**Product**
A two-station XYZ gantry hot-melt glue dispenser with presses.

**Who needs it and why**
- Our filter-service depots assemble replacement panel filters.
- An operator lays glue by hand, fits the mating part and clamps it. Beads vary, and clamping holds up the next panel.
- Depot fitters maintain the machine with hand tools. They must be able to change a motor or the gun without realigning the axes.

**Work**
- Panels up to 500 x 340 mm; 10 kg per station, fixture included
- Glued face 25 to 100 mm above its support; pressed stack 50 to 120 mm high
- Bead to within 10 mm of any panel edge, and within ±0.5 mm of its path
- Nozzle speed relative to the panel: 600 mm/s across, 500 mm/s front to back, 200 mm/s vertically
- Pressing force of at least 1,500 N, spread over the panel
- One station may press for 20 s while the other is loaded or glued

**Fits with**
- The depot's own melter and heated hose: 60 bar, 200 °C, 9/16-18 UNF with 37° flare, 6-pin plug
- Hose load on the head: 3 kg
- 220 V single phase, 2 kW; air at 6 bar

**Place**
- Indoors, with paper dust and fibres
- Within 1,800 mm wide, 1,250 mm deep and 2,100 mm high, doors shut
- Up to 350 kg; two people can move it, and it stands firm on an uneven floor
- Work surface 750 to 950 mm above the floor
- Knee room 750 wide, 250 deep and 600 mm high

**Safety**
- IEC 60204-1 and ISO 13850
- A stop within reach at each station; a trapped hand can be freed after a stop

**Volume and making**
- 30 machines a year
- The maker has a general machine shop with fabrication, printing and assembly. Outside suppliers offer casting, forging, moulding, extrusion, heat treatment, coatings, electronics and catalogue components.

The designer's answer:

**Design decisions**

**1. Loads that govern.** I allow 13 kg for the head with its hose load, 20 kg for a moving table with its panel, and 8 kg for the lifted part of the head. At 3 m/s² these need about 100 N at most, for the lift. The presses, at over 1,500 N each, size the frame.

**2. Each station gets its own shuttle table.** The bridge stands still, the head moves in X and Z, and each table moves in Y.
- A moving bridge would carry the whole X axis, and the panel would still need a way to the press.
- A turntable for two such panels would be about 0.9 m across and would fit. It indexes both stations together, so a 20 s press would hold up gluing.
- One shuttle movement serves loading, the bead and the press. Loading to press is 540 mm; buffer to buffer is 562 mm.

**3. Tables 590 x 400 mm, at 640 mm centres.** Fences along the left and rear leave 570 x 380 mm. The nozzle reaches both stations. At the Y limit switch it is 7 mm from the rear fence, inside the 10 mm margin.

**4. Low shuttles leave room for knees.** The Y screw hangs through the deck, because its nut flange, 38 mm high, cannot fit in the 24 mm between base and table. The table top is 848 mm above the floor, and the knee space is 880 mm wide, 290 mm deep and about 679 mm high.

**5. Ball screws on all axes.** A direct X belt on a 24-tooth, 5 mm pitch pulley would show the motor 13 × 0.0191² = 0.0047 kg m². The screw and head together show about 0.0006, so the belt would need a reducer.

| Axis | Screw | Needed at 3 m/s² | Motor gives |
|---|---|---|---|
| X | 25 x 25 | 0.33 N m for the screw + 0.18 for the head | 1.27 N m |
| Y | 16 x 16 | 20 × 3 = 60 N, plus drag | 440 N |
| Z | 12 x 5 | 8 × (9.8 + 3) = 102 N | 710 N |

- X turns at 600/25 × 60 = 1,440 rpm. With a root of about 22 mm, the whirling limit is 15.1×10⁷ × 22/1,456² = 1,570 rpm. A 16 mm lead would need 2,250 rpm and fail.
- Z has a brake, because a ball screw runs back under weight when torque is off.
- The head's weight, taken at the nozzle 170 mm ahead of the X rails, loads a rail with 13 × 9.8 × 170/86 = 250 N. Each short block is rated at 5.3 kN.
- At 600 mm/s, head and screw bring about 7 J to two buffers of 300 N/mm each. They give about 5 mm; at least 8 mm is available.

**6. The X module lies on its side.** Its lid faces the operator, so most dust falls past it. The carriage reaches round both edges of the lid through slots 13 mm wide, and the upper slot stays open to dust. The motor folds under the right end by belt; in line it would stand well past the frame. The tail bearing has 3 mm of end float for length tolerance.

**7. Cylinders of 63 mm bore.** With a 20 mm through rod at 0.6 MPa, force is 0.6 × π/4 × (63² − 20²) = 1,680 N. A 50 mm bore gives 990 N and fails. Two 25 mm rods, 400 mm apart, guide each plate. A stop nut sets the closed gap: 43 mm at the left and 28 mm at the right. Both plates open to 178 mm.

**8. The press force closes through the frame.** Tables stand on bearers 80 mm deep, carried at the rear by a bed beam 120 mm deep. An 80 mm beam would bend roughly three times as much. The rear legs run in one piece up to the press beam.
- Beam ends clamp into vertical slots, so friction carries the load. With 100 N of panel on each table, the bed beam puts about (1,680 + 100) × 620/800 = 1,380 N on each leg. Three M8 screws at 8 kN preload hold 3 × 8,000 × 0.15 = 3,600 N.
- The bridge beam takes 1,680 × 180/340 = 890 N from one press. The X base, 135 mm deep on edge, stiffens it. On the base's stiffness alone the lift is about 0.15 mm. The side rail under the nearer post takes 890 × 1,060/1,480 = 640 N. Taken as hinged at their ends, 40 mm rails would give up to 0.7 mm there and 0.3 mm at the other post, and lift the middle of the bridge by (0.7 + 0.3)/2 + 0.15 = 0.65 mm, too much for the bead. The side rails are therefore 80 mm deep and bend about a seventh as much, 0.10 and 0.04 mm; the joints add more.
- With both presses down, each side rail is lifted with 890 N. Its two M8 screws at the rear leg carry 890 × 480/780 = 550 N and hold 2 × 8,000 × 0.15 = 2,400 N.

**9. An air-opened, spring-shut glue valve.** Glue lifts the 3 mm stem with 6 × 7.07 = 42 N. The spring holds 112 N shut and 126 N open. Air on the 20 mm piston gives 184 N, leaving 58 N to open; a 16 mm piston gives only 116 N and could open only with the glue pressure's help.
- The needle is hard-chromed stainless, running in two PTFE lip seals with a weep hole between them. The seat is brass.
- Two 100 W heaters sit in an aluminium block behind a 230 °C cut-out. A PTFE spacer slows heat into the bar; steel sleeves through it take the screw load, so it cannot creep loose.

**10. Cables and hose go separate ways.** Head cables and the gun's air tube run in a drag chain of 48 mm bend radius, eight times the 6 mm motor cable. The heated hose hangs from a swivelling mast rod.

**11. A stop leaves the presses free to lift.** It removes drive torque, opens the contactor and shuts the needle. Each press vents its pressing side and rests on a check valve, so a hand can raise the plate.

**Making 30 a year**
- Frame: 40-series aluminium profile, sawn, drilled and tapped in jigs. A welded frame would need large machining set-ups for its seats.
- Panels: 1.5 mm steel, laser-cut, folded where needed and powder coated; the deck is 2 mm. Bends have a 1.5 mm inside radius.
- Module bases: extruded profile with rail seats milled in one set-up. X uses only 30 × 1.486 = 45 m a year, so its die is a long commitment.
- Carriages, housings and plates: milled 6061 aluminium, anodised. Dowels and datum pins keep alignment out of the screw holes.
- Tables and press plates: 12 mm phenolic laminate, milled. It conducts little heat away from the glue.
- Valve cap, seat and nozzle: turned, with spanner flats. The valve body is bored from square bar, and the needle is turned and ground.
- Bought: guides, screws, servos, cylinders, ball bushes, controls, drag chain and levelling casters.

**Assembly**
1. Bolt up the frame; fit floor and knee panels, casters, screen panel and door.
2. Fit the wired backplate, console and deck.
3. Build each shuttle on the bench, lower it in, then insert its motor from the rear.
4. Fit the bridge and press beams, then the presses.
5. Fit the X module, Z module, chain and gun.
6. Close the side and rear panels, fit the mast, and home the axes.

**Service**
- Y motors draw out backward, 18 mm above the bed beam, with the rear panel off.
- X and Z motors come off slotted plates once the belt cover and belt are off; afterwards the belt is tensioned and the axis homed. The head must be propped first for the Z motor, since the brake leaves with it.
- The gun bar comes off two M6 screws and returns to two dowels.

**Check against the brief**
- Panel size: met, 570 x 380 mm inside the fences.
- Table load, 10 kg: met on drive force; the 20 kg allowance includes it.
- Glued face: met; the nozzle works from about 17 to 148 mm above the table.
- Stack height: met at both stations as set, with gaps of 43 mm or less closed and 178 mm open.
- Bead margin: met, 7 mm at the worst edge. Path accuracy: to be tested in height while a press is down. One press lifts the posts by up to 0.10 and 0.04 mm, and the middle of the bridge by (0.10 + 0.04)/2 + 0.15 = 0.22 mm. That leaves 0.5 − 0.22 = 0.28 mm for what the joints and the sinking of the glued table add. In the plane it is to be tested too: C7 screws err by about 0.05 mm in 300 mm, and the guides and gun add to that.
- Speeds: Y and Z met, at 500/16 × 60 = 1,875 rpm and 200/5 × 60 = 2,400 rpm; the motors give 3,000 rpm, and these shorter screws whirl only from about 5,000 rpm. X is to be tested, since 600 mm/s is only 8 % below the screw's calculated whirling limit.
- Press force: not shown. The 1,680 N at a full 6 bar is before seal friction and the pressure lost in two regulators; 1,500 N needs 5.4 bar at the cylinder even without friction, or about 5.0 bar if the roughly 100 N weight of the plate and its rods is counted. These losses have to be worked out and the force measured; if it falls short, the bore must grow. Even spread: to be tested. Force enters through a 64 mm flange; taking E as 8 GPa, the front and rear edges give about 0.6 mm, and the corners more.
- Independent stations: met; each has its own table, press and air valve.
- Glue at 60 bar and 200 °C: valve forces met; sealing and heating to be tested. Hose fitting and plug: met, 9/16-18 UNF with 37° flare and 6 pins.
- Hose load, 3 kg: met on drive force. Hose sag is to be tested, since the span to the mast reaches about 1.4 m with the head at the right.
- Supply: met on load. Moves at 3 m/s² and full speed need 77 + 2 × 30 + 20 = about 160 W before drag and losses, and the 24 V supply gives at most 150 W, against 2,000 W. At full ratings, which the moves never need, motors and 24 V supply total 1,550 W output, or about 1,940 W drawn at 80 % efficiency. Air: met, 6 bar.
- Envelope: met without the guards, about 1,600 x 1,120 x 1,820 mm with casters and mast rod turned outward. Whether the light curtains fit in the remaining 1,250 − 1,120 = 130 mm of depth is to be worked out.
- Mass: met on estimate without the guards, 270 to 310 kg; to be weighed. The guards have to stay within the remaining 350 − 310 = 40 kg.
- Moving and standing: casters rated at 250 kg each; rolling effort and steadiness to be tested.
- Work height and knee room: met, 848 mm and 880 x 290 x 679 mm.
- Dust: lids and cover strips fitted, but the upper slot of the X module is open and needs a brush or lip seal. The cabinet's air slots need a filter mat, and the fan's flow through it has to be worked out; then both are to be tested.
- Hand-tool service: met by the motor access and dowelled gun.
- Stops: one at each station. Compliance with both standards: to be tested.
- Freeing a trapped hand: to be tested at the presses, where the plate lifts by hand; missed under the nozzle, where the Z brake holds and has no hand release. Before release it needs a hold-down brake release, live after a stop, and a spring that lifts the head against its weight and drag. The spring's force and fixing have to be worked out, with the hose on.
- Volume: the processes suit 30 a year; not costed.

**Trade-offs and open points**
- The presses and the 50 mm gap between tables are unguarded, and each station has a single start button. Guarding must be added before use: a light curtain at each station that stops its table, its press and the head, wherever the head is, while a hand is inside, and fixed screens at the sides, rear and gap. The curtain's distance, the height of the screens and the reach across from the other station have to be worked out, and may cost depth.
- Small panels need a fixture that centres them, or they tilt the press plate.
- Resetting a stop nut means moving the lower reed switch too.
- The bed beam gives an estimated 0.6 mm with both presses down; to be tested.

The model lacks the Z brake release, the spring that lifts the head, the light curtains, the fixed screens, the X slot seal and the cabinet filter.

design.py (build123d, millimetres) builds the pieces and their assembly, and ends with product, the parts list, where each made piece names the folder of its shop programs. Its other words: bodies: what moves as one, the first standing still; joins: how the copies of a body hold; joints: a tree, each at 0 in the pose drawn; stops: copies that meet at the end of a range; couples: gears, screws, belts and cables; springs: their two ends; cables: drawn only; order: each copy with the way it comes from, and how far; show: about six seconds of the product at work; carries: the load of its use; yearly: how many are made in a year; spec: the ratings, loads, sizes and flows of such a product; drives: what moves each axis; tools: tool points with their payload. Part 1 of 6:

FILE: design.py
"""Two-station hot-melt gluing and pressing machine: a head on X and Z, two shuttle tables, two presses."""
import math
from collections import defaultdict, namedtuple
from contextlib import contextmanager
from functools import cache, wraps
from types import SimpleNamespace as Sizes

from build123d import *


RIGHT, BACK, UP = Vector(1, 0, 0), Vector(0, 1, 0), Vector(0, 0, 1)
LEFT, FRONT, DOWN = Vector(-1, 0, 0), Vector(0, -1, 0), Vector(0, 0, -1)
BOTH = (-1, 1)

# ---------------------------------------------------------------- sizes

# Frame of 40-series T-slot profile, slot 8. y = 0 is the front of the legs.
CELL = 40
SLOT, SLOT_MOUTH, SLOT_ROOM, SLOT_LIP, SLOT_DEPTH, CORE = 8.2, 10.2, 20.6, 4.5, 12.25, 6.8
KEY_HOLE = 6  # lets the hexagon key reach a joint screw
WIDTH, DEPTH, FRAME_LOW, FRAME_TOP, BEAM_TOP = 1560, 860, 115, 795, 1170
KNEE_WIDTH, KNEE_DEPTH, KNEE_TOP = 880, 290, 680
BRIDGE_Y, PRESS_Y, STATION_X = 480, 660, 320
SIDE_X, LEG_X, PEDESTAL_X = WIDTH / 2 - CELL / 2, WIDTH / 2 - CELL, KNEE_WIDTH / 2 + CELL / 2
FRONT_Y, REAR_Y, KNEE_Y = CELL / 2, DEPTH - CELL / 2, KNEE_DEPTH + CELL / 2
SILL_Z, RAIL_Z, BEAM_Z, SILL_TOP = FRAME_LOW + CELL / 2, FRAME_TOP - CELL / 2, BEAM_TOP - CELL, FRAME_LOW + CELL
LONG_RAIL, CROSS_RAIL, SIDE_RAIL = WIDTH - 4 * CELL, WIDTH - 2 * CELL, DEPTH - 2 * CELL
# The press force goes from the tables through bearers 80 deep into a bed beam 120 deep, and up the rear legs
BED_TOP, BEARER_LENGTH, CENTRE_SILL = FRAME_TOP - 2 * CELL, DEPTH - CELL, DEPTH - KNEE_DEPTH - 2 * CELL
BED_Z, BED_SLOT_Z, BED_BRACKET = BED_TOP - 3 * CELL / 2, BED_TOP - CELL / 2, (36, 28, 5)
BAY = (LONG_RAIL - KNEE_WIDTH) / 2 - CELL  # clear width of a pedestal
BAY_X = (LONG_RAIL - BAY) / 2
CASTER_PLATE, CASTER_INSET, CASTER_BOLTS, CASTER_WHEEL, CASTER_TRAIL = (120, 130, 12), 75, 70, 63, 46
CASTER_HEIGHT, CASTER_TURNS = FRAME_LOW - CASTER_PLATE[2], (190, 280)
STRIPS = {"Leg strip": 543, "Post strip": 345, "Bridge strip": 264, "Sill strip": 219, "Short strip": 75}

# Sheet steel; every bend has an inside radius of one thickness.
SHEET, DECK_SHEET = 1.5, 2
DECK_Z = FRAME_TOP + DECK_SHEET
RISER, RISER_HOLE = (710, 610), 44  # where the cables leave the deck
PANEL_FLANGE, PANEL_LAP, PANEL_EDGE = 30, 10, 12  # a flat panel laps the legs, and reaches past its screws
SIDE_SCREWS, KNEE_SILL_SCREWS, KNEE_POST_SCREWS = (-300, 0, 300), (-70, 70), (220, 600)
KNEE_SEAM_SCREWS, KNEE_SEAM_Y = (325, 550), 276
ROOF_SCREWS, ROOF_SCREW_Z, TUBE_CLIP_AT = (165, 240), 634, (250, 280)
ROOF_Z, ROOF_Y, ROOF_FLANGE_Y, ROOF_FLANGE = KNEE_TOP + 2, (-15, 300), (46, 260), 58
TUBE_CLIP_EYE = (12, 6.5)  # the tube lies so far above the screw and off the sheet
KNEE_SIDE, KNEE_HEIGHT = KNEE_DEPTH - CELL - 2, KNEE_TOP - SILL_TOP
KNEE_SIDE_Y, KNEE_Z = CELL + KNEE_SIDE / 2, SILL_TOP + KNEE_HEIGHT / 2
FLOOR_ALONG = [(s * x, y) for s in BOTH for x, y in ((SIDE_X, 220), (SIDE_X, 640), (PEDESTAL_X, 160))]
FLOOR_ACROSS = [(s * x, y) for s in BOTH for x, y in ((570, FRONT_Y), (220, KNEE_Y), (330, REAR_Y))]
REAR_SCREWS = [(x, z) for x in (-660, -220, 220, 660) for z in (SILL_Z, BED_SLOT_Z)]
FAN_AT, FAN_HOLES, INLET_AT, INLET_HOLES, AIR_INLET_AT = (-540, 520), 105, (-620, 230), 42, (600, 230)
REAR_EARTH_AT, DOOR_EARTH_AT, FRAME_EARTH_X, FRAME_WASHER = (-540, 200), (60, 8.5), -590, 1.2
FASCIA_LINE = [(-0.75, -34), (-0.75, -0.75), (-15, -0.75), (-64, -49.75), (-64, -78), (-40, -78)]  # from the deck's front edge
APRON_LINE = [(-42, -78.75), (-42, -117), (-0.75, -117), (-0.75, -136)]
FASCIA_SCREWS, TAB_Z = (-620, -250, 250, 620), 670
BUTTON_ROW = 36  # down the slope
BUTTONS = [("Yellow", -716), ("Black", -666), ("Green", -20), ("Green", 680)]
STOP_BUTTONS, BUTTON_HOLE, BUTTON_DEPTH = (30, 730), 22.3, 40  # IEC 60947-5-1, 22 mm
DOOR_HEIGHT, DOOR_Z, DOOR_FLANGE, DOOR_SWING = 516, 415, 14, 110
HINGE_Z, HINGE_LENGTH, HINGE_HOLES, HINGE_LEAF, HINGE_AXIS = (218, 614), 50, 30, 4, 6
LOCK_X, LOCK_Z = -525, 395
LOCK_CAM = (16, 19)  # its faces, behind the door's; the first bears on the lip of the post's slot
DOOR_STOP_X, DOOR_STOP_Z, DOOR_STOP_SCREWS = (13, -24, -48), (425, 475), (435, 465)  # foot, web and tip from the post's slot
DOOR_BUFFER, DOOR_BUFFER_X, DOOR_SQUEEZE = (15, 20), -38, 0.4
DOOR_STOP_Y = SHEET + DOOR_BUFFER[1] - DOOR_SQUEEZE
PANEL_HEIGHT, RECESS_LOW, RECESS_TOP, RECESS_DEPTH = 521, 52, 265, 67  # above the sill
CHEEK_SCREWS = (26, 290, 490)
SCREEN_Z, SCREEN, SCREEN_CUT, POWER_BUTTON_Z = 422, (138, 86), (130, 78), 321
AIR_UNIT_AT, AIR_UNIT_PITCH, AIR_OUTLET_AT = (-8, 47, 180), 50, (-66, 118)

# Hose mast
MAST_X, MAST_TOP, MAST_ARM, MAST_PLATE = -477, 1652, 32, 12
MAST_LOW = BED_TOP - CELL
MAST_SPACER = 23  # keeps the mast clear of a table that runs into its rear buffer
MAST_ROD, MAST_ROD_LOW = 12, 1120
MAST_ROD_RISE, MAST_ROD_REACH, MAST_ROD_BEND, MAST_ROD_TIP = 610, 60, 30, 30

# Guides, ball screws and motors, to catalogue sizes
RAIL_15 = Sizes(width=15, height=15, waist=11, pitch=60, screw=4, sink=5.3, top=24, gap=4.3,
                block=(61, 34), steel=39, holes=(26, 26), thread=5)
RAIL_15_SHORT = Sizes(**vars(RAIL_15) | dict(block=(40, 34), steel=23, holes=(0, 26)))
RAIL_12 = Sizes(width=12, height=8, waist=10, pitch=25, screw=3, sink=4.5, top=13, gap=3,
                block=(35, 27), steel=22, holes=(15, 20), thread=3.5)
LARGE_CAP = Sizes(size=(66, 54), holes=(52, 40), screw=4, bore=36)
SMALL_CAP = Sizes(size=(44, 30), holes=(34, 20), screw=3, bore=22)
CAP_THICK, NIP = 3, 0.5  # a fixed pair's outer rings stand so proud of their housing, and the cap clamps them
SEAT_WALL = 1  # the least between a bearing seat and a pocket beside it
X_SCREW = Sizes(d=25, lead=25, length=1456, nut=(47, 57), flange=(74, 56, 12), circle=60, screw=6, cap=LARGE_CAP,
                fixed=(20, 42, 12), floating=(15, 32, 9), locknut=(32, 10), end=(14, 64))
Y_SCREW = Sizes(d=16, lead=16, length=627, nut=(32, 38), flange=(53, 38, 10), circle=42, screw=4, cap=SMALL_CAP,
                fixed=(12, 28, 8), floating=(10, 26, 8), locknut=(21, 8), end=(10, 39))
Z_SCREW = Sizes(d=12, lead=5, length=268, nut=(24, 40), flange=(40, 30, 10), circle=32, screw=4, cap=SMALL_CAP,
                fixed=(10, 26, 8), floating=(8, 22, 7), locknut=(18, 15), end=(8, 60))
MOTOR, MOTOR_PILOT, MOTOR_CIRCLE, MOTOR_FLANGE, MOTOR_SHAFT = 60, 50, 70, 8, (14, 30)  # 60 mm servo flange
MOTOR_LENGTH, BRAKE_MOTOR_LENGTH = 94, 110
MOTOR_TORQUE, BRAKE_MOTOR_TORQUE, DRIVE_EFFICIENCY = 1.27, 0.64, 0.88
MOTOR_HOLES = MOTOR_CIRCLE / math.sqrt(2)
SHAFT_FLAT = 0.5
BELT_PITCH, BELT_WIDTH, PULLEY_TEETH, PULLEY_D, PULLEY_LENGTH, PULLEY_HUB = 5, 15, 24, 37, 28, 8  # HTD 5M
BELT_SLACK, BELT_TAKE_UP = 5, 2
PULLEY_GAP = 8  # from the motor's flange
NUT_GROOVE = (8.2, 1.5)  # for ISO 4032 M5: its width, and how far it runs on for the nut's corners
BUFFER = (15, 20)
SENSOR, SENSOR_GAP, LIMIT_LEAD, HOME_LEAD = (27, 12, 7), 1.5, 5, 70  # a limit switch trips 5 before its buffer
FLAG, FLAG_SCREWS, DOG, DOG_X = 20, (-5, 5), (6, 14, 12), -18  # steel targets; the dog's thickness, blade and head
DOWEL, DOWEL_PROUD, DATUM_PROUD = (5, 10), 4, 2.5  # ISO 2338; a datum pin stays under the guide blocks

# Linear modules. x runs along the screw from its shoulder, y across, z up from the back of the base.
X_AXIS = Sizes(name="X", screw=X_SCREW, rail=RAIL_15_SHORT, width=135, wall=5, wall_top=57, floor=8, ledge=10, gauge=86, axis=38,
               lid=118, lid_z=70, lid_thick=5, crown=84, lid_screws=42, tail=24, block=30, plate=15, datums=(-660, -220, 220, 660),
               carriage=(-100, 10), blocks=68, block_screw=30, pads=(130, 144), pad_screws=(-60, 60), pad_dowel=0,
               nut_plate=12, nut_plate_screws=(47, 59), buffers=(50, 42),
               motor=(-110, 38), plate_y=(-151, 63), plate_z=(4, 70), plate_screws=(38, (24, 52)), nut_sink=5,
               standoff=40, standoffs=[(-34, 38), (-72, 38)], home_switch=True, end_float=3, at=-1315)
Z_AXIS = Sizes(name="Z", screw=Z_SCREW, rail=RAIL_12, width=100, wall=4, wall_top=34, floor=7, ledge=8, gauge=54, axis=24,
               lid=78, lid_z=45, lid_thick=4, crown=56, lid_screws=24, tail=12, block=26, plate=10, datums=(-85, 85),
               carriage=(-45, 34), blocks=42, block_screw=20, pads=(90, 109), pad_screws=(-36, 0, 36), pad_dowel=18,
               nut_plate=8, nut_plate_screws=(25, 37), buffers=(36, 27),
               motor=(0, -36), plate_y=(-50, 50), plate_z=(-70, 49), plate_screws=(28, (16, 37)), nut_sink=0,
               standoff=30, standoffs=[(-38, -10), (38, -10)], home_switch=False, end_float=1, at=-65)
FORK_RADIUS, FORK_CHAMFER, FORK_POCKET = 8.5, 16, (15, 16, 13.5)  # the X pads reach past the bearing block
X_SHOULDER, Z_SHOULDER = 700, 1332
X_BASE_SCREWS = [(x, y) for x in (-1200, -820, -440, -60) for y in (-CELL / 2, CELL / 2)]
HEAD_PLATE, ADAPTER, ADAPTER_SCREWS, ADAPTER_DOWELS = (140, 146), 10, (80, 90), [(-40, -30), (40, 30)]
SLIDE_PLATE, SLIDE_PLATE_RISE = (136, 114, 10), 18
GUN_BAR, GUN_BAR_SCREWS, GUN_BAR_DOWELS = (30, 12, 173), (38, 88), (52, 145)
HOSE_ARM = (110, 30, 16)

# Drag chain, 18 x 31 inside
CHAIN_PITCH, CHAIN_HEIGHT, CHAIN_WIDTH, CHAIN_SIDE, CHAIN_LINKS = 35, 23, 40, 4.5, 40
CHAIN_Y, CHAIN_END, CHAIN_BRACKET, CHAIN_SCREWS = 488, 660, 2.4, (20, 32)  # screws from the last pin of each end
CHAIN_LOOP = [(-8, 8), (-30, 35), (-16, 66), (1, 94), (35, 104), (70, 104), (105, 104), (130, 104)]  # its pins
TRAY_X, TRAY_Y, TRAY_SCREWS = (-755, 702), (440, 513), (-600, -190, 220, 630)

# Glue gun. Its origin lies on the needle, at the foot of the valve body.
GUN_AT = (-670, 288, 1106)
VALVE, VALVE_HEIGHT, VALVE_SCREWS, VALVE_SCREW_SINK, GLUE_PORT_Z, AIR_PORT_Z = 25, 58, [(s * 7.5, 28) for s in BOTH], 3, 17, 40
STEM, PISTON, PISTON_Z, NEEDLE_TOP, NEEDLE_LIFT, SPRING_TOP = 3, 20, (42, 47), 62, 0.8, 66
PISTON_PLAY = 0.2  # the stem guides the needle, and only the piston's seal touches the bore
LIP_SEAL, GLAND_DEPTH, GLANDS_Z = (8, 4), 5, (20, 38)  # the glands open into the glue chamber and the air cylinder
SEAT_THREAD, SEAT_PILOT, SEAT_TOP = 12, 10, 14
NECK, NECK_BORE, NECK_PORT, NECK_GAP = LIP_SEAL[0] - 0.2, 6, 3, 0.2  # the seat's neck ends just under the glue seal
NECK_TOP = GLANDS_Z[0] + GLAND_DEPTH - LIP_SEAL[1] - NECK_GAP
CAP_THREAD, CAP_DEPTH, VENT_Z, SEAL_BED, NOZZLE_NOSE = 22, 7, 50, 1.2, 12  # the bed squeezes a 1.5 cord by 20 %
HEATED_X, HEATED_DEPTH, HEATED_Z = (VALVE / 2, 65), 46, (-18, 66)
INLET_Z, AIR_PIPE_X, GALLERY_X, HANGER_X = 41, 21, 37, 55
HEATERS, HEATER, PROBE_AT, GUN_EARTH_AT = [(26, -4), (50, -4)], (8, 40), (38, -6), (24, 9)
CUT_OUT, CUT_OUT_AT, CUT_OUT_TAGS = (16, 7), (49, 15), (4, 10)
WIRING_COVER, WIRING_SCREWS, GLAND_Y = (18, 48), [(16.5, -14), (61, 26)], -31
HEAT_BREAK, BREAK_SLEEVE, GUN_FOOT, HANGER_SCREWS = (20, 36, 9), 8, 12, (-11, 11)
SEAT_LOW, NOZZLE, NOZZLE_LENGTH, TIP_LENGTH, AIR_PIPE, PIPE = -18, 8, 88, 10, 90, (6, 4)
G_EIGHTH, G_THREE_EIGHTHS, UNF_9_16 = (9.73, 0.907), (16.66, 1.337), (14.29, 1.411)

# Shuttles. The origin lies on the base's top, in the middle of its front edge.
BASE_WIDTH, BASE_THICK, Y_GAUGE, BEARER_X, BASE_SCREWS = 335, 15, 264, 157, (110, 430, 750)
TABLE, TABLE_Y, Y_BLOCKS, Y_DATUMS = (590, 400, 12), 120, 150, (-390, 0, 390)
Y_HOME, Y_END = TABLE_Y - 10, PRESS_Y + 12  # the table's middle at the buffers, past where it is loaded and pressed
FENCE, SIDE_FENCE_SCREWS, REAR_FENCE_SCREWS = (20, 10), (-180, -60, 60, 180), (-250, 0, 250)
COVER_WIDTH, COVER_TOP, COVER_SCREWS, STOP_BLOCK, STOP_BLOCK_SCREWS = 140, 22.5, (58, 12), (130, 15, 19), 40
Y_AXIS_Z, Y_SHOULDER, Y_NUT_SEAT, Y_TAIL, Y_HOUSING = -49, 680, 85, 12, (80, 70, 66)
Y_HOUSING_SCREWS, Y_TAIL_SCREWS = [(s * 28, y) for s in BOTH for y in (24, 56)], 22
Y_HOUSING_DOWELS, Y_WINDOW = [(-28, 10), (28, 40)], (20, 66)
NUT_BRACKET, NUT_BRACKET_SCREWS = (56, 20), 18
SADDLE_WIDTH, SADDLE_WEB, SADDLE_SCREWS = 190, (1, 12), (170, 120)
COVER_FLANGE, SADDLE_GROOVE = 16, (24, 5)  # the flanges keep the strip from sagging, and pass through the grooves
SADDLE_LENGTH = 2 * (Y_HOME - SHEET - STOP_BLOCK[1] - BUFFER[1])
STOP_BLOCKS_Y = (SHEET + STOP_BLOCK[1] / 2, Y_END + SADDLE_LENGTH / 2 + BUFFER[1] + STOP_BLOCK[1] / 2,
                 DEPTH - SHEET - STOP_BLOCK[1] / 2)
Y_SENSOR_X, SENSOR_LEAD, FLAG_SCREW_Z = 102.5, 30, 17
COUPLING, COUPLING_HUB, COUPLING_AT = (30, 32), 11, 28  # each shaft ends within its hub

# Presses
PRESS_Z, PRESS_SET, PRESS_STROKE = 888, (15, 0), 150  # top of the plate; the left stop nut is set 15 shorter
MOUNT_PLATE, MOUNT_SCREWS = (480, 20), (-180, 0, 180)
GUIDE_ROD, GUIDE_ROD_LENGTH, GUIDE_PITCH, COLLAR_Z = 25, 365, 400, 345
SOCKET_FLANGE, SOCKET_HUB, SOCKET_FLOOR, SOCKET_CIRCLE = (100, 13.5), (60, 50), 20, 80
BOSS_FLANGE, BOSS_HUB, BOSS_CIRCLE = (64, 8), (39, 52), 52
GUIDE_COLLAR, MAST_COLLAR = (45, 12), (38, 14)
BUSH, BUSH_FLANGE, BUSH_CIRCLE = (40, 112), (62, 8), 51
CYLINDER, CYLINDER_BORE, CYLINDER_SCREWS, CYLINDER_Z = 75, 63, 56.5, (35, 257, 284)  # ISO 15552, bore 63
PISTON_ROD, ROD_THREAD, ROD_SHOULDER, ROD_TOP = 20, (16, 1.5), 144, 750
PORTS_Z, AIR_BAR = (17, 270), 6
NEEDLE_FORCE = round(AIR_BAR / 10 * math.pi / 4 * (PISTON ** 2 - STEM ** 2))
PRESS_FORCE = round(AIR_BAR / 10 * math.pi / 4 * (CYLINDER_BORE ** 2 - PISTON_ROD ** 2), -1)

# Backplate: x is the machine's y, y its height.
BACKPLATE_SCREWS, DUCT_Z, DUCT, DUCT_LENGTH, DUCT_SCREWS = (100, 430, 760), 470, (60, 40), 640, (-280, 280)
CONTROL_UNITS = {"Motion controller": ((150, 110, 50), [(170, 620)]),
                 "Servo drive": ((45, 150, 140), [(y, 620) for y in (450, 520, 590, 660)]),
                 "Power supply": ((97, 159, 30), [(530, 310)]),
                 "Mains filter": ((52, 90, 45), [(680, 330)])}
DIN_RAIL_AT, DIN_RAIL_LENGTH, DIN_RAIL_SCREWS = (250, 340), 340, (-160, 160)  # EN 60715, 35 x 7.5
DIN_UNITS = {"Circuit breaker": ((36, 82, 72), 125), "Contactor": ((45, 78, 86), 175),
             "Safety relay": ((23, 100, 110), 220), "Terminal row": ((124, 56, 46), 320)}
EARTH_BAR, EARTH_BAR_AT, EARTH_BAR_SCREWS, EARTH_WAYS, EARTH_PITCH = (110, 12, 10), (440, 415), (-49, 49), 12, 7
EARTH_TERMINALS = {"Servo drive": (11, -62), "Power supply": (28, 70), "Mains filter": (0, 36)}
BOARD, BOARD_HOLES, BOARD_AT, BOARD_LIFT, EARTH_AT = (110, 60, 1.6), (100, 50), (335, 620), 10, (720, 220)

# Cable ways
AISLE_X, HUB_PORT_Y, HUB_PORTS, HUB_PITCH, PLUG_REACH = -540, 788, 8, 15, MOTOR / 2 + 10
HOOK, HOOK_TAB, HOOK_ROWS = (20, 90, 66), 22, (380, 605, 770)
CROSSING_Z = BED_TOP - HOOK[2] + 5.5
SERVICE_LOOP = [(-630, 292, 1345), (-545, 300, 1305), (-465, 340, 1205), (-475, 400, 1215), (-515, 450, 1275)]
TUBE_RISE = [(20, 0, 0), (40, 4, 34)]  # from its port, the air tube runs out from under the gun's coil before it rises

# Metric screws
PITCH = {3: 0.5, 4: 0.7, 5: 0.8, 6: 1, 8: 1.25}
CLEARANCE = {3: 3.4, 4: 4.5, 5: 5.5, 6: 6.6, 8: 9}
COUNTERBORE = {3: 6, 4: 8, 5: 10, 6: 11, 8: 15}
CAP_HEAD = {3: (5.5, 2.5), 4: (7, 3), 5: (8.5, 4), 6: (10, 5), 8: (13, 6)}  # across, key
BUTTON_HEAD = {3: (5.7, 2), 4: (7.6, 2.5), 5: (9.5, 3), 6: (10.5, 4), 8: (14, 5)}

# Materials and finishes
PLATE_ALLOY, PROFILE_ALLOY, STEEL, STAINLESS, BRASS = (
    "aluminium 6061-T6", "aluminium 6063-T6", "steel DC01", "stainless steel 304", "brass C360")
LAMINATE = "phenolic laminate"  # green board
ANODISED, CREAM, GREEN, BLACK, BLUE = "anodised aluminium", "#ece7da paint", "#78b491 plastic", "black plastic", "#1f5fc4 plastic"

# ---------------------------------------------------------------- features

Bore = namedtuple("Bore", "kind at along d depth pitch")
PIECES, WORK = {}, []  # the parts list; the piece in hand
LOW = (Align.CENTER, Align.CENTER, Align.MIN)
TAPER = {"sink": 1, "lead": math.tan(math.radians(30))}


def listed(name, entry):
    """Enters a piece in the parts list, and keeps its holes, its threads and its shape before drilling."""
    PIECES[name] = entry

    def enter(make):
        @cache
        @wraps(make)
        def build():
            WORK.append(build.work)
            shape = make()
            if WORK.pop().threads:
                entry["threads"] = build.work.threads
            return shape
        build.work = Sizes(name=name, entry=entry, holes=[], threads=[], blank=None)
        return build
    return enter


def made(name, material=PLATE_ALLOY, finish=ANODISED):
    return listed(name, {"folder": name.lower().replace(" ", "_"), "material": material, "finish": finish})


def bought(name, sold_as, finish, material=None, grams=None, **more):
    return listed(name, {"bought": sold_as, "finish": finish, **({"material": material, "grams": grams} if material else {}), **more})


def place(spot=(0, 0, 0), z=UP, x=None):
    """A place with its own z, and x, along the given ways."""
    return Plane(Vector(spot), x_dir=x or (BACK if abs(z.X) > 0.9 else RIGHT), z_dir=z).location


def grid(dx, dy):
    return [(a * dx / 2, b * dy / 2) for a in BOTH for b in BOTH]


def ring(d, count, start=0):
    turns = [math.radians(start + k * 360 / count) for k in range(count)]
    return [(d / 2 * math.cos(t), d / 2 * math.sin(t)) for t in turns]


def level(spots, z):
    return [(x, y, z) for x, y in spots]


def block(x, y, z, mode=Mode.ADD):
    """A box; each side is (from, to), or a width about the origin."""
    sides = [side if isinstance(side, tuple) else (-side / 2, side / 2) for side in (x, y, z)]
    with Locations(tuple((a + b) / 2 for a, b in sides)):
        Box(*(abs(b - a) for a, b in sides), mode=mode)


def boss(d, length, along=UP, spots=((0, 0, 0),), mode=Mode.ADD):
    with Locations(*[place(spot, along) for spot in spots]):
        Cylinder(d / 2, length, align=LOW, mode=mode)


def hollow(d, length, along=UP, spots=((0, 0, 0),)):
    boss(d, length, along, spots, Mode.SUBTRACT)


def hexagon(flats, length, along=UP, spot=(0, 0, 0), mode=Mode.ADD):
    with BuildSketch(Plane(place(spot, along))) as section:
        RegularPolygon(flats / 2, 6, major_radius=False)
    extrude(section.sketch, length, dir=along, mode=mode)


def turned(outline, along=UP, spot=(0, 0, 0), mode=Mode.ADD):
    """Revolves an outline of (diameter, height); it is closed along the axis."""
    with BuildSketch(Plane(place(spot, along) * Plane.XZ.location)) as half:
        Polygon((0, outline[0][1]), *[(d / 2, z) for d, z in outline], (0, outline[-1][1]), align=None)
    revolve(half.sketch, Axis(spot, along), mode=mode)


def symmetric(half):
    """A closed outline from its right half."""
    return [*half, *[(-x, y) for x, y in reversed(half)]]


def thread(d, pitch, spot, along, length, male=True):
    start = Vector(spot)
    WORK[-1].threads.append({"male": male, "d": d, "pitch": pitch, "from": tuple(start), "to": tuple(start + along * length)})


def drill(part, d, depth, along, spots, kind="drill", pitch=0):
    """Holes from their mouths inward: drill, flat (bottom), ream, seat (bored H7), tap, sink or lead (cones of 90 and 60 degrees)."""
    work = WORK[-1]
    work.blank = work.blank or part.part
    work.holes += [Bore(kind, Vector(spot), along, d, depth, pitch) for spot in spots]
    if kind in TAPER:
        with Locations(*[place(spot, along) for spot in spots]):
            Cone(d / 2, d / 2 - (depth + 0.2) * TAPER[kind], depth + 0.2, align=LOW, mode=Mode.SUBTRACT)
    else:
        hollow(d, depth, along, spots)


def tap(part, size, depth, along, spots, through=False):
    """Tapped holes; size is a coarse metric diameter, or (diameter, pitch)."""
    d, pitch = size if isinstance(size, tuple) else (size, PITCH[size])
    drill(part, round(d - pitch + 0.01, 1), depth + (0 if through else 2.5 * pitch), along, spots)
    drill(part, d, depth, along, spots, "tap", pitch)
    for spot in spots:
        thread(d, pitch, spot, along, depth, male=False)


def clear(part, size, depth, along, spots, sunk=0):
    """Clearance holes, counterbored sunk deep."""
    drill(part, CLEARANCE[size], depth, along, spots)
    if sunk:
        drill(part, COUNTERBORE[size], sunk, along, spots, "flat")


def countersink(part, size, depth, along, spots):
    """Holes for ISO 10642 screws."""
    drill(part, CLEARANCE[size], depth, along, spots)
    drill(part, 2.24 * size, (2.24 * size - CLEARANCE[size]) / 2, along, spots, "sink")


def seat(part, d, depth, along, spots):
    """H7 bores with a lead-in of 0.5."""
    drill(part, d, depth, along, spots, "seat")
    drill(part, d + 1, 0.5, along, spots, "sink")


def lead_in(part, d, along, spot):
    """A 60 degree cone that eases a seal into a bore."""
    drill(part, d + 0.8, 0.7, along, [spot], "lead")


def dowel_holes(part, along, spots, tight=True, through=0):
    """Reamed H7 in the piece that keeps the dowels, and 0.02 larger in the one that is set over them."""
    drill(part, DOWEL[0] + (0 if tight else 0.02), through or (8 if tight else DOWEL_PROUD + 1), along, spots, "ream")
    if not through:
        drill(part, DOWEL[0] + 0.6, 0.3, along, spots, "sink")


def datum_pins(rail, gauge, places):
    """The master rail is pushed against these pins; the other rail is set from it."""
    return [(x, -(gauge + rail.width + DOWEL[0]) / 2) for x in places]


def switch_places(low, high, home=True):
    """Limit and home switches for a flag whose middle runs from low to high, buffer to buffer."""
    first, last = low + LIMIT_LEAD - FLAG / 2, high - LIMIT_LEAD + FLAG / 2
    return (first, first + HOME_LEAD, last) if home else (first, last)


def bent_section(line):
    """The section of a folded sheet, from its middle line."""
    points = [Vector(*p) for p in line]
    runs = [(b - a).normalized() for a, b in zip(points, points[1:])]
    normals = [Vector(-run.Y, run.X) for run in runs]
    mitres = [normals[0], *[(a + b) / (1 + a.dot(b)) for a, b in zip(normals, normals[1:])], normals[-1]]
    right, left = ([p + m * (side * SHEET / 2) for p, m in zip(points, mitres)] for side in BOTH)
    with BuildSketch() as section:
        Polygon(*[(p.X, p.Y) for p in right + left[::-1]], align=None)
        for k in range(1, len(runs)):
            inner, outer = (left, right) if runs[k - 1].cross(runs[k]).Z > 0 else (right, left)
            fillet(section.vertices().sort_by_distance(inner[k])[0], SHEET)
            fillet(section.vertices().sort_by_distance(outer[k])[0], 2 * SHEET)
    return section.sketch


def tray(width, height, left=0, right=0, low=0, top=0):
    """A panel on z = 0 with flanges of these heights on its edges; a negative one folds the other way."""
    bend = 2 * SHEET
    x = (-width / 2 + bend * bool(left), width / 2 - bend * bool(right))
    y = (-height / 2 + bend * bool(low), height / 2 - bend * bool(top))
    block(x, y, (0, SHEET))
    for flange, out, size, run, ends in ((left, LEFT, width, BACK, y), (right, RIGHT, width, BACK, y),
                                         (low, FRONT, height, RIGHT, x), (top, BACK, height, RIGHT, x)):
        if flange:
            edge = (size - SHEET) / 2
            section = bent_section([(edge - 2 * bend, SHEET / 2), (edge, SHEET / 2), (edge, flange)])
            extrude(Plane(run * ends[0], x_dir=out, z_dir=out.cross(UP)) * section, ends[1] - ends[0], dir=run)


# ---------------------------------------------------------------- frame

def cores(cells):
    return [(k - (cells - 1) / 2) * CELL for k in range(cells)]


@cache
def profile_section(cells):
    """T-slot profile 40 x 40 (one cell), 80 x 40 (two) or 120 x 40 (three)."""
    face = CELL / 2
    with BuildSketch() as slot:
        Polygon(*symmetric([(5, face - SLOT_DEPTH), (SLOT_ROOM / 2, face - 7), (SLOT_ROOM / 2, face - SLOT_LIP),
                            (SLOT / 2, face - SLOT_LIP), (SLOT / 2, face - 1), (SLOT_MOUTH / 2, face - 1),
                            (SLOT_MOUTH / 2, face)]), align=None)
    with BuildSketch() as section:
        RectangleRounded(cells * CELL, CELL, 2)
        with Locations(*[Location((x, 0, 0), turn) for x in cores(cells) for turn in (0, 180)],
                       Location((cores(cells)[0], 0, 0), 90), Location((cores(cells)[-1], 0, 0), -90)):
            add(slot.sketch, mode=Mode.SUBTRACT)
        with GridLocations(CELL, 1, cells, 1):
            Circle(CORE / 2, mode=Mode.SUBTRACT)
        with GridLocations(cells * CELL - 10, CELL - 10, 2, 2):
            Circle(2.7, mode=Mode.SUBTRACT)
        for x in cores(cells - 1):
            with Locations((x, 0)):
                Polygon(*symmetric([(7, -17), (7, -12), (12, -7), (12, 7), (7, 12), (7, 17)]), align=None, mode=Mode.SUBTRACT)
    return section.sketch


def member(cells, length, foot=20, head=20, keys_x=(), keys_y=(), more=None):
    """A length of profile along z, its cores tapped M8 so deep, with key holes along x (at z) and along y (at x, z)."""
    with BuildPart() as bar:
        extrude(profile_section(cells), length)
        if foot:
            tap(bar, 8, foot, UP, [(x, 0, 0) for x in cores(cells)])
        if head:
            tap(bar, 8, head, DOWN, [(x, 0, length) for x in cores(cells)])
        if keys_x:
            drill(bar, KEY_HOLE, cells * CELL - SLOT_DEPTH + 1, RIGHT, [(-cells * CELL / 2, 0, z) for z in keys_x])
        if keys_y:
            drill(bar, KEY_HOLE, CELL - SLOT_DEPTH + 1, BACK, [(x, -CELL / 2, z) for x, z in keys_y])
        if more:
            more(bar)
    return bar.part


LEG_JOINTS = (SILL_Z - FRAME_LOW, RAIL_Z - FRAME_LOW)
SIDE_JOINTS = (*LEG_JOINTS, LEG_JOINTS[1] - CELL)  # the side rail has two screws at each end
BEARERS_X = [station * STATION_X + side * BEARER_X for station in BOTH for side in BOTH]


@made("Front leg", PROFILE_ALLOY)
def make_front_leg():
    return member(2, FRAME_TOP - FRAME_LOW, 16, 0, LEG_JOINTS, [(CELL / 2, z) for z in SIDE_JOINTS])


@made("Rear leg", PROFILE_ALLOY)
def make_rear_leg():
    beams = [middle - FRAME_LOW + z for middle, cells in ((SILL_Z, 1), (BED_Z, 3), (BEAM_Z, 2)) for z in cores(cells)]
    return member(2, BEAM_TOP - FRAME_LOW, 16, 0, beams, [(CELL / 2, z) for z in SIDE_JOINTS])


@made("Front rail", PROFILE_ALLOY)
def make_front_rail():
    middle = LONG_RAIL / 2
    return member(1, LONG_RAIL, keys_x=[middle + x for x in BEARERS_X], keys_y=[(0, middle + s * PEDESTAL_X) for s in BOTH],
                  more=lambda bar: clear(bar, 4, CELL - 10, RIGHT, [(-CELL / 2, 0, middle + x) for x in FASCIA_SCREWS]))


@made("Rear rail", PROFILE_ALLOY)
def make_rear_rail():
    return member(1, LONG_RAIL, keys_x=[LONG_RAIL / 2 + x for x in cores(2)])


@made("Side rail", PROFILE_ALLOY)
def make_side_rail():  # stands on edge, and holds the bridge post down against the press
    return member(2, SIDE_RAIL, keys_x=[BRIDGE_Y + y for y in cores(2)])


@made("Side sill", PROFILE_ALLOY)
def make_side_sill():
    return member(1, SIDE_RAIL, keys_x=[KNEE_Y - CELL])


@made("Deck bearer", PROFILE_ALLOY)
def make_deck_bearer():  # stands on edge, from the front rail onto the bed beam
    return member(2, BEARER_LENGTH, 0, 0, more=lambda bar: tap(bar, 8, 20, UP, [(CELL / 2, 0, 0)]))


@made("Bed beam", PROFILE_ALLOY)
def make_bed_beam():  # the anvil of both presses, between the rear legs
    return member(3, LONG_RAIL)


@made("Centre sill", PROFILE_ALLOY)
def make_centre_sill():  # from the two key holes in the knee sill to the rear rail
    return member(2, CENTRE_SILL)


@made("Knee sill", PROFILE_ALLOY)
def make_knee_sill():
    return member(1, CROSS_RAIL, keys_x=[CROSS_RAIL / 2 + x for x in (-PEDESTAL_X, *cores(2), PEDESTAL_X)])


@made("Inner sill", PROFILE_ALLOY)
def make_inner_sill():
    return member(1, KNEE_DEPTH - CELL)


@made("Front sill", PROFILE_ALLOY)
def make_front_sill():
    return member(1, BAY)


@made("Pedestal post", PROFILE_ALLOY)
def make_pedestal_post():
    return member(1, FRAME_TOP - CELL - FRAME_LOW, 0, 20, LEG_JOINTS[:1], [(0, LEG_JOINTS[0])])


@made("Bridge post", PROFILE_ALLOY)
def make_bridge_post():
    return member(2, BEAM_TOP - FRAME_TOP, 20, 0, keys_y=[(-CELL / 2, BEAM_Z - FRAME_TOP + z) for z in cores(2)])


@made("Bridge beam", PROFILE_ALLOY)
def make_bridge_beam():
    return member(2, CROSS_RAIL)


@made("Press beam", PROFILE_ALLOY)
def make_press_beam():
    return member(2, LONG_RAIL)


MAST_SCREWS = (BED_SLOT_Z, BEAM_Z - CELL / 2, BEAM_Z + CELL / 2)


@made("Mast", PROFILE_ALLOY)
def make_mast():
    def screw_holes(bar):  # the heads pass the lips and bear on the slot's floor
        spots = [(0, CELL / 2, z - MAST_LOW) for z in MAST_SCREWS]
        drill(bar, COUNTERBORE[6], SLOT_LIP + 1, FRONT, spots)
        clear(bar, 6, CELL - 10, FRONT, spots)
    return member(1, MAST_TOP - MAST_LOW, 0, 20, more=screw_holes)


def strip_section():
    """Cover strip for slot 8; its barbs catch behind the lips."""
    with BuildSketch() as section:
        Polygon(*symmetric([(5, 0), (5, 1), (4, 1), (4, SLOT_LIP), (4.4, SLOT_LIP), (3.9, 6.5), (3.1, 6.5), (3.1, 1)]), align=None)
    return section.sketch


def slot_strip(length):
    with BuildPart() as strip:
        extrude(strip_section(), length)
    return strip.part


@made("Leg strip", "PVC", BLACK)
def make_leg_strip():
    return slot_strip(STRIPS["Leg strip"])


@made("Post strip", "PVC", BLACK)
def make_post_strip():
    return slot_strip(STRIPS["Post strip"])


@made("Bridge strip", "PVC", BLACK)
def make_bridge_strip():
    return slot_strip(STRIPS["Bridge strip"])


@made("Sill strip", "PVC", BLACK)
def make_sill_strip():
    return slot_strip(STRIPS["Sill strip"])


@made("Short strip", "PVC", BLACK)
def make_short_strip():
    return slot_strip(STRIPS["Short strip"])


@made("Caster plate")
def make_caster_plate():
    """Three holes for the leg's two cores, so that one plate suits either hand."""
    width, length, thick = CASTER_PLATE
    with BuildPart() as plate:
        block(width, (0, length), (-thick, 0))
        fillet(plate.edges().filter_by(Axis.Z), 2)
        clear(plate, 8, thick, UP, [(x, CELL / 2, -thick) for x in cores(3)], sunk=8.2)
        tap(plate, 8, thick, UP, [(x, CASTER_INSET + y, -thick) for x, y in grid(CASTER_BOLTS, CASTER_BOLTS)], through=True)
    return plate.part


@made("Mast spacer")
def make_mast_spacer():
    with BuildPart() as spacer:
        block(CELL, 30, (0, MAST_SPACER))
        clear(spacer, 6, MAST_SPACER, UP, [(0, 0, 0)])
    return spacer.part


@made("Mast plate")
def make_mast_plate():
    with BuildPart() as plate:
        block((-MAST_ARM - 24, CELL / 2), CELL, (0, MAST_PLATE))
        fillet(plate.edges().filter_by(Axis.Z), 3)
        clear(plate, 8, MAST_PLATE, DOWN, [(0, 0, MAST_PLATE)], sunk=8.2)
        seat(plate, 21, MAST_PLATE, DOWN, [(-MAST_ARM, 0, MAST_PLATE)])
    return plate.part


MAST_BUSH = [(20, -42), (20.8, -41), (20.8, -1), (21.06, 0), (21.06, MAST_PLATE), (38, MAST_PLATE), (38, MAST_PLATE + 4)]


@made("Mast bush", "stainless steel 303", "stainless steel")
def make_mast_bush():
    with BuildPart() as bush:
        turned(MAST_BUSH)
        drill(bush, MAST_ROD + 0.2, MAST_BUSH[-1][1] - MAST_BUSH[0][1], UP, [(0, 0, MAST_BUSH[0][1])])
    return bush.part


@made("Mast rod", STAINLESS, "stainless steel")
def make_mast_rod():
    """Swivels in the bush; the heated hose hangs over the arm at its top."""
    top, reach = MAST_ROD_RISE + MAST_ROD_BEND, MAST_ROD_REACH + 2 * MAST_ROD_BEND
    with BuildPart() as rod:
        with BuildLine(Plane.YZ):
            FilletPolyline((0, 0), (0, top), (-reach, top), (-reach, top + MAST_ROD_BEND + MAST_ROD_TIP), radius=MAST_ROD_BEND)
        with BuildSketch():
            Circle(MAST_ROD / 2)
        sweep()
    return rod.part


def collar_outline(size):
    d, height = size
    return [(d - 1, 0), (d, 0.5), (d, height - 0.5), (d - 1, height)]


def collar(size, shaft):
    d, height = size
    with BuildPart() as hoop:
        turned(collar_outline(size))
        seat(hoop, shaft + 0.1, height, DOWN, [(0, 0, height)])
        tap(hoop, 6, (d - shaft) / 2 + 1, BACK, [(0, -d / 2, height / 2)], through=True)
    return hoop.part


@made("Mast collar")
def make_mast_collar():
    return collar(MAST_COLLAR, MAST_ROD)


# ---------------------------------------------------------------- deck, panels, console and door

Y_SENSORS = switch_places(Y_HOME, Y_END)


@made("Deck", STEEL, CREAM)
def make_deck():
    with BuildPart() as deck:
        with BuildSketch():
            Rectangle(CROSS_RAIL + 10, DEPTH, align=(Align.CENTER, Align.MIN))
            with Locations(*[(s * SIDE_X, BRIDGE_Y + CELL) for s in BOTH]):
                Rectangle(CELL + 2, 2 * CELL + 2, mode=Mode.SUBTRACT)
            with Locations(*[(s * LEG_X, REAR_Y) for s in BOTH]):
                Rectangle(2 * CELL + 2, CELL + 2, mode=Mode.SUBTRACT)
            with Locations(*[(s * STATION_X, CELL) for s in BOTH]):  # the table drives hang through these
                Rectangle(Y_HOUSING[1] + 10, Y_SHOULDER + Y_HOUSING[0] + 5 - CELL, align=(Align.CENTER, Align.MIN), mode=Mode.SUBTRACT)
            with Locations(*[(x, y) for x in BEARERS_X for y in BASE_SCREWS]):
                Circle(3.5, mode=Mode.SUBTRACT)
            with Locations(*[(s * STATION_X + Y_SENSOR_X, y + SENSOR_LEAD) for s in BOTH for y in Y_SENSORS]):
                Circle(7, mode=Mode.SUBTRACT)
            with Locations(RISER):
                Circle(RISER_HOLE / 2, mode=Mode.SUBTRACT)
        extrude(amount=DECK_SHEET)
    return deck.part


@made("Floor panel", STEEL, CREAM)
def make_floor_panel():
    with BuildPart() as floor:
        with BuildSketch():
            with Locations((0, DEPTH / 2)):
                Rectangle(WIDTH - 20, DEPTH - 20)
                with GridLocations(WIDTH, DEPTH, 2, 2):
                    Rectangle(2 * CASTER_PLATE[0] + 4, 2 * CASTER_PLATE[1] + 4, mode=Mode.SUBTRACT)
            Rectangle(KNEE_WIDTH + 20, 2 * KNEE_DEPTH + 20, mode=Mode.SUBTRACT)
            with Locations(*FLOOR_ALONG, *FLOOR_ACROSS):
                Circle(CLEARANCE[5] / 2, mode=Mode.SUBTRACT)
        extrude(amount=SHEET)
    return floor.part


@made("Side panel", STEEL, CREAM)
def make_side_panel():  # comes off from outside
    with BuildPart() as panel:
        with BuildSketch():
            with Locations((0, (SILL_Z + RAIL_Z) / 2)):
                RectangleRounded(SIDE_RAIL + 2 * PANEL_LAP, RAIL_Z - SILL_Z + 2 * PANEL_EDGE, 3)
        extrude(amount=SHEET)
        clear(panel, 5, SHEET, UP, [(x, z, 0) for x in SIDE_SCREWS for z in (SILL_Z, RAIL_Z)])
    return panel.part


@made("Rear panel", STEEL, CREAM)
def make_rear_panel():  # air comes in low on the right and leaves by the fan
    with BuildPart() as panel:
        with BuildSketch():
            with Locations((0, SILL_Z - PANEL_EDGE)):
                RectangleRounded(LONG_RAIL + 2 * PANEL_LAP, FRAME_TOP - SILL_Z + PANEL_EDGE, 3, align=(Align.CENTER, Align.MIN))
            with Locations((MAST_X, FRAME_TOP)):
                Rectangle(CELL + 4, 2 * (FRAME_TOP - MAST_LOW) + 4, mode=Mode.SUBTRACT)
            with Locations(*REAR_SCREWS):
                Circle(CLEARANCE[5] / 2, mode=Mode.SUBTRACT)
            with Locations(FAN_AT, (300, 280), (410, 280)):
                with GridLocations(1, 10, 1, 10):
                    SlotOverall(92, 6, mode=Mode.SUBTRACT)
            with Locations(FAN_AT):
                with GridLocations(FAN_HOLES, FAN_HOLES, 2, 2):
                    Circle(CLEARANCE[4] / 2, mode=Mode.SUBTRACT)
            with Locations(INLET_AT):  # IEC 60320 C20
                RectangleRounded(32.5, 25, 1, mode=Mode.SUBTRACT)
                with GridLocations(INLET_HOLES, 1, 2, 1):
                    Circle(CLEARANCE[3] / 2, mode=Mode.SUBTRACT)
            with Locations(REAR_EARTH_AT):
                Circle(CLEARANCE[4] / 2, mode=Mode.SUBTRACT)
            with Locations(AIR_INLET_AT):
                Circle(7.25, mode=Mode.SUBTRACT)
        extrude(amount=SHEET)
    return panel.part


KNEE_BACK_HOLES, ROOF_HOLES = [(KNEE_SEAM_Y, z) for z in KNEE_SEAM_SCREWS], [(y, ROOF_SCREW_Z) for y in ROOF_SCREWS]


def knee_side(hand, screws, on_post):
    """Flanged onto the post and the inner sill; y points up on the right side (1) and down on the left."""
    with BuildPart() as panel:
        tray(KNEE_SIDE, KNEE_HEIGHT, left=PANEL_FLANGE, low=PANEL_FLANGE * (hand > 0), top=PANEL_FLANGE * (hand < 0))
        clear(panel, 5, SHEET, BACK * hand, [(x, -hand * KNEE_HEIGHT / 2, CELL / 2) for x in KNEE_SILL_SCREWS])
        clear(panel, 5, SHEET, RIGHT, [(-KNEE_SIDE / 2, hand * (z - KNEE_Z), CELL / 2) for z in on_post])
        clear(panel, 4, SHEET, UP, [(y - KNEE_SIDE_Y, hand * (z - KNEE_Z), 0) for y, z in screws])
    return panel.part


@made("Knee side", STEEL, CREAM)
def make_knee_side():
    return knee_side(1, [*KNEE_BACK_HOLES, *ROOF_HOLES, TUBE_CLIP_AT], KNEE_POST_SCREWS)


@made("Left knee side", STEEL, CREAM)
def make_left_knee_side():
    return knee_side(-1, [*KNEE_BACK_HOLES, *ROOF_HOLES], KNEE_POST_SCREWS + DOOR_STOP_SCREWS)


CLINCH = {4: (5.4, 7.9), 5: (6.4, 8.7)}  # shank, body


@made("Knee back", STEEL, CREAM)
def make_knee_back():
    width = KNEE_WIDTH + 4 * SHEET
    with BuildPart() as panel:
        tray(width, KNEE_HEIGHT, -25, -25, PANEL_FLANGE, 15)
        clear(panel, 5, SHEET, BACK, [(x, -KNEE_HEIGHT / 2, CELL / 2) for x in SIDE_SCREWS])
        for s in BOTH:
            drill(panel, CLINCH[4][0], SHEET, LEFT * s, [(s * width / 2, z - KNEE_Z, KNEE_SEAM_Y - KNEE_DEPTH) for z in KNEE_SEAM_SCREWS])
    return panel.part


@made("Knee roof", STEEL, CREAM)
def make_knee_roof():  # laps the apron and the knee back, and so shuts the knee space off from the cabinet
    width, (start, end) = KNEE_WIDTH + 4 * SHEET, ROOF_FLANGE_Y
    middle = (start + end) / 2
    with BuildPart() as roof:
        tray(width, end - start, -ROOF_FLANGE, -ROOF_FLANGE)
        block(KNEE_WIDTH - 3, tuple(y - middle for y in ROOF_Y), (0, SHEET))
        for s in BOTH:
            drill(roof, CLINCH[4][0], SHEET, LEFT * s, [(s * width / 2, y - middle, ROOF_SCREW_Z - ROOF_Z) for y in ROOF_SCREWS])
    return roof.part


SLOPE = Vector(0, -1, 1).normalized()


def button_seat(x):
    """The middle of a button on the outside of the fascia's slope, from the deck's front edge."""
    return Vector(x, *FASCIA_LINE[2]) + RIGHT.cross(SLOPE) * BUTTON_ROW + SLOPE * (SHEET / 2)


@made("Fascia", STEEL, CREAM)
def make_fascia():
    with BuildPart() as fascia:
        extrude(Plane.YZ * bent_section(FASCIA_LINE), WIDTH / 2 - SHEET, both=True)
        drill(fascia, BUTTON_HOLE, SHEET, -SLOPE, [button_seat(x) for x in (*[x for _, x in BUTTONS], *STOP_BUTTONS)])
        drill(fascia, CLINCH[4][0], SHEET, FRONT, [(x, 0, RAIL_Z - DECK_Z) for x in FASCIA_SCREWS])
    return fascia.part


TAB_SCREWS = [s * LEG_X + x for s in BOTH for x in cores(2)]


@made("Apron", STEEL, CREAM)
def make_apron():
    with BuildPart() as apron:
        extrude(Plane.YZ * bent_section(APRON_LINE), WIDTH / 2 - SHEET, both=True)
        block(LONG_RAIL, (-5, 0), (APRON_LINE[-1][1], 0), Mode.SUBTRACT)  # leaves a tab on each leg
        clear(apron, 5, SHEET, FRONT, [(x, 0, TAB_Z - DECK_Z) for x in TAB_SCREWS])
    return apron.part


@made("Console end", STEEL, CREAM)
def make_console_end():
    out = SHEET / 2
    (_, _, (brow, _), (nose, chin), (_, step), _), (apron, low) = FASCIA_LINE, APRON_LINE[1]
    with BuildPart() as end:
        with BuildSketch():
            Polygon((0, 0), (brow, 0), (nose - out, chin), (nose - out, step - out), (apron - out, step - out),
                    (apron - out, low - out), (0, low - out), align=None)
        extrude(amount=SHEET)
    return end.part


HINGE_SCREWS = [z + s * HINGE_HOLES / 2 for z in HINGE_Z for s in BOTH]


@made("Door", STEEL, CREAM)
def make_door():
    """+x is the hinge side."""
    with BuildPart() as door:
        tray(BAY - 4, DOOR_HEIGHT, *[DOOR_FLANGE] * 4)
        drill(door, CLINCH[5][0], SHEET, UP, [((BAY - CELL) / 2, z - DOOR_Z, 0) for z in HINGE_SCREWS])
        drill(door, BUTTON_HOLE, SHEET, UP, [(-BAY_X - LOCK_X, LOCK_Z - DOOR_Z, 0)])
        clear(door, 4, SHEET, FRONT, [(DOOR_EARTH_AT[0], DOOR_HEIGHT / 2, DOOR_EARTH_AT[1])])
    return door.part

@made("Door stop", "galvanised steel DX51D", "zinc steel")
def make_door_stop():  # behind the post; its buffer keeps the lock's cam against the slot's lip
    (foot, web, tip), (low, top) = DOOR_STOP_X, DOOR_STOP_Z
    back, front = CELL + 1.5 * SHEET, DOOR_STOP_Y + SHEET / 2
    with BuildPart() as angle:
        extrude(Plane.XY.offset(low) * bent_section([(foot, back), (web, back), (web, front), (tip, front)]), top - low, dir=UP)
        clear(angle, 5, SHEET, BACK, [(0, CELL + SHEET, z) for z in DOOR_STOP_SCREWS])
        clear(angle, 4, SHEET, BACK, [(DOOR_BUFFER_X, DOOR_STOP_Y, (low + top) / 2)])
    return angle.part


@made("Screen panel", STEEL, CREAM)
def make_screen_panel():
    face, back = SHEET / 2, RECESS_DEPTH + SHEET / 2
    line = [(face, PANEL_HEIGHT), (face, RECESS_TOP), (back, RECESS_TOP), (back, RECESS_LOW), (face, RECESS_LOW), (face, 1)]
    x, _, z = AIR_UNIT_AT
    with BuildPart() as panel:
        extrude(Plane.YZ * bent_section(line), BAY / 2 - SHEET, both=True)
        with Locations((0, 0, SCREEN_Z)):
            Box(SCREEN_CUT[0] + 1, 4 * SHEET, SCREEN_CUT[1] + 1, mode=Mode.SUBTRACT)
        drill(panel, BUTTON_HOLE, SHEET, BACK, [(0, 0, POWER_BUTTON_Z)])
        clear(panel, 4, SHEET, BACK, [(x + dx, RECESS_DEPTH, z) for dx in (0, AIR_UNIT_PITCH)])
        drill(panel, 14.5, SHEET, BACK, [(AIR_OUTLET_AT[0], RECESS_DEPTH, AIR_OUTLET_AT[1])])
    return panel.part


@made("Panel cheek", STEEL, CREAM)
def make_panel_cheek():
    with BuildPart() as cheek:
        block((0, RECESS_DEPTH + SHEET), (1, PANEL_HEIGHT), (0, SHEET))
        clear(cheek, 5, SHEET, UP, [(CELL / 2, z, 0) for z in CHEEK_SCREWS])
        drill(cheek, 13, SHEET, UP, [(*AIR_UNIT_AT[1:], 0)])
    return cheek.part


def ears(name):
    """The two fixing holes of each control unit of that name."""
    (_, height, _), spots = CONTROL_UNITS[name]
    return [(x, y + s * (height / 2 + 8)) for x, y in spots for s in BOTH]


DUCT_HOLES = [(DEPTH / 2 + x, DUCT_Z) for x in DUCT_SCREWS]
DIN_HOLES = [(DIN_RAIL_AT[0] + x, DIN_RAIL_AT[1]) for x in DIN_RAIL_SCREWS]
EARTH_BAR_HOLES = [(EARTH_BAR_AT[0] + x, EARTH_BAR_AT[1]) for x in EARTH_BAR_SCREWS]
BACKPLATE_NUTS = [*[spot for name in CONTROL_UNITS for spot in ears(name)], *DUCT_HOLES, *DIN_HOLES, *EARTH_BAR_HOLES]
BOARD_POSTS = [(BOARD_AT[0] + x, BOARD_AT[1] + y) for x, y in grid(*BOARD_HOLES)]


@made("Backplate", "galvanised steel DX51D", "zinc steel")
def make_backplate():
    with BuildPart() as plate:
        block((CELL + 10, DEPTH - CELL - 10), (SILL_Z - PANEL_EDGE, RAIL_Z + PANEL_EDGE), (-DECK_SHEET, 0))
        block((KNEE_DEPTH - 3, KNEE_DEPTH + CELL + 3), (0, SILL_TOP + 3), 10, Mode.SUBTRACT)
        clear(plate, 5, DECK_SHEET, DOWN, [(x, y, 0) for x in BACKPLATE_SCREWS for y in (SILL_Z, RAIL_Z)])
        drill(plate, CLINCH[4][0], DECK_SHEET, DOWN, level(BACKPLATE_NUTS, 0))
        clear(plate, 4, DECK_SHEET, DOWN, [(*EARTH_AT, 0)])
        clear(plate, 3, DECK_SHEET, DOWN, level(BOARD_POSTS, 0))
    return plate.part


@made("Cable hook", "galvanised steel DX51D", "zinc steel")
def make_cable_hook():  # hangs under a bearer; the cables that cross the cabinet lie in it
    width, span, drop = HOOK
    line = [(-span / 2 - HOOK_TAB, -SHEET / 2), (-span / 2, -SHEET / 2), (-span / 2, -drop), (span / 2, -drop), (span / 2, 25 - drop)]
    with BuildPart() as hook:
        extrude(Plane.YZ * bent_section(line), width / 2, both=True)
        clear(hook, 5, SHEET, DOWN, [(0, -(span + HOOK_TAB) / 2, 0)])
    return hook.part


@made("Valve board", "FR4", "green")
def make_valve_board():  # fuse, lamps and quench diodes for five valve coils and the Z brake
    with BuildPart() as board:
        with BuildSketch():
            Rectangle(*BOARD[:2])
            with GridLocations(*BOARD_HOLES, 2, 2):
                Circle(1.6, mode=Mode.SUBTRACT)
        extrude(amount=BOARD[2])
    return board.part


# ---------------------------------------------------------------- linear modules X and Z

def rail_holes(rail, length):
    """Along a rail, from its middle."""
    count = int((length - 12) // rail.pitch) + 1
    return [(k - (count - 1) / 2) * rail.pitch for k in range(count)]


def module_rail(m):
    """Length and middle of a module's rails."""
    length = m.screw.length - 10
    return length, -8 - length / 2


def module_rail_holes(m):
    length, middle = module_rail(m)
    return [(middle + x, s * m.gauge / 2) for s in BOTH for x in rail_holes(m.rail, length)]


def runner_holes(rail):
    """Four on a guide block, two on a short one."""
    return sorted(set(grid(*rail.holes)))


def block_holes(rail, dx, dy):
    """The screws of four guide blocks that stand dx by dy apart."""
    return [(x + a, y + b) for x, y in grid(dx, dy) for a, b in runner_holes(rail)]


def nut_holes(screw):
    return grid(screw.circle * math.cos(math.radians(30)), screw.circle / 2)


def pad_top(m):
    return m.lid_z + m.lid_thick + 2


def pad_holes(m, places=None):
    return [(x, s * (m.pads[1] / 2 - 6)) for x in places or m.pad_screws for s in BOTH]


def carriage_holes(m):
    return [(sum(m.carriage) / 2 + x, y) for x, y in block_holes(m.rail, m.blocks, m.gauge)]


def overreaches(m):
    """The pads reach on past the bearing block."""
    return m.pads[0] / 2 - m.carriage[1] > BUFFER[1]


def module_travel(m):
    """From buffer to buffer."""
    return BUFFER[1] - m.screw.length - m.at - m.carriage[0] + m.nut_plate, NIP - BUFFER[1] - m.at - m.carriage[1]


def dog_seat(m):
    """Between the switch dog's screws, on the side of a pad."""
    return Vector(DOG_X, m.pads[1] / 2, m.wall_top + 1 + DOG[2] / 2)


def foot_dowels(m):
    return [(7, s * m.gauge / 2) for s in BOTH]


def foot_holes(m):
    return [(m.block / 2 + x, y) for x, y in grid(m.block - 14, m.width - 24)]


def tail_holes(m):
    return [(s * (m.width / 2 - 11), m.ledge / 2) for s in BOTH]


def plate_holes(m):
    """The screws between motor plate and bearing block."""
    y, heights = m.plate_screws
    return [(s * y, z) for s in BOTH for z in heights]


def lid_ends(m):
    """Where the lid's screws go into the tail cap, and into the motor plate or, if that stands proud, the bearing block."""
    return -m.screw.length - 6, (m.block + m.plate / 2 if m.plate_z[1] == m.lid_z else m.block - 6)


def sensor_seats(m):
    return [(m.at + DOG_X + x, m.width / 2, m.wall_top - 7) for x in switch_places(*module_travel(m), m.home_switch)]


def block_screw_seat(m):
    """The height at which a carriage screw ends just short of the floor of its thread."""
    return m.ledge + m.rail.top - m.rail.thread + 0.6 + m.block_screw


def belt_way(m):
    """From the screw to the motor."""
    return Vector(0, m.motor[0], m.motor[1] - m.axis)


def module_section(m, stock=0):
    """The base extrusion; stock lies on the rail seats until they are milled."""
    half, inner = m.width / 2, m.gauge / 2 - m.rail.width / 2
    with BuildSketch() as section:
        Polygon(*symmetric([(half, 0), (half, m.wall_top), (half - m.wall, m.wall_top), (half - m.wall, m.ledge),
                            (inner, m.ledge), (inner - 2, m.floor)]), align=None)
        fillet(section.vertices().filter_by(lambda v: abs(v.X) > half - 0.1), 1)
        if stock:
            with Locations(*[(s * m.gauge / 2, m.ledge) for s in BOTH]):
                Rectangle(m.rail.width, 2 * stock)
    return section.sketch
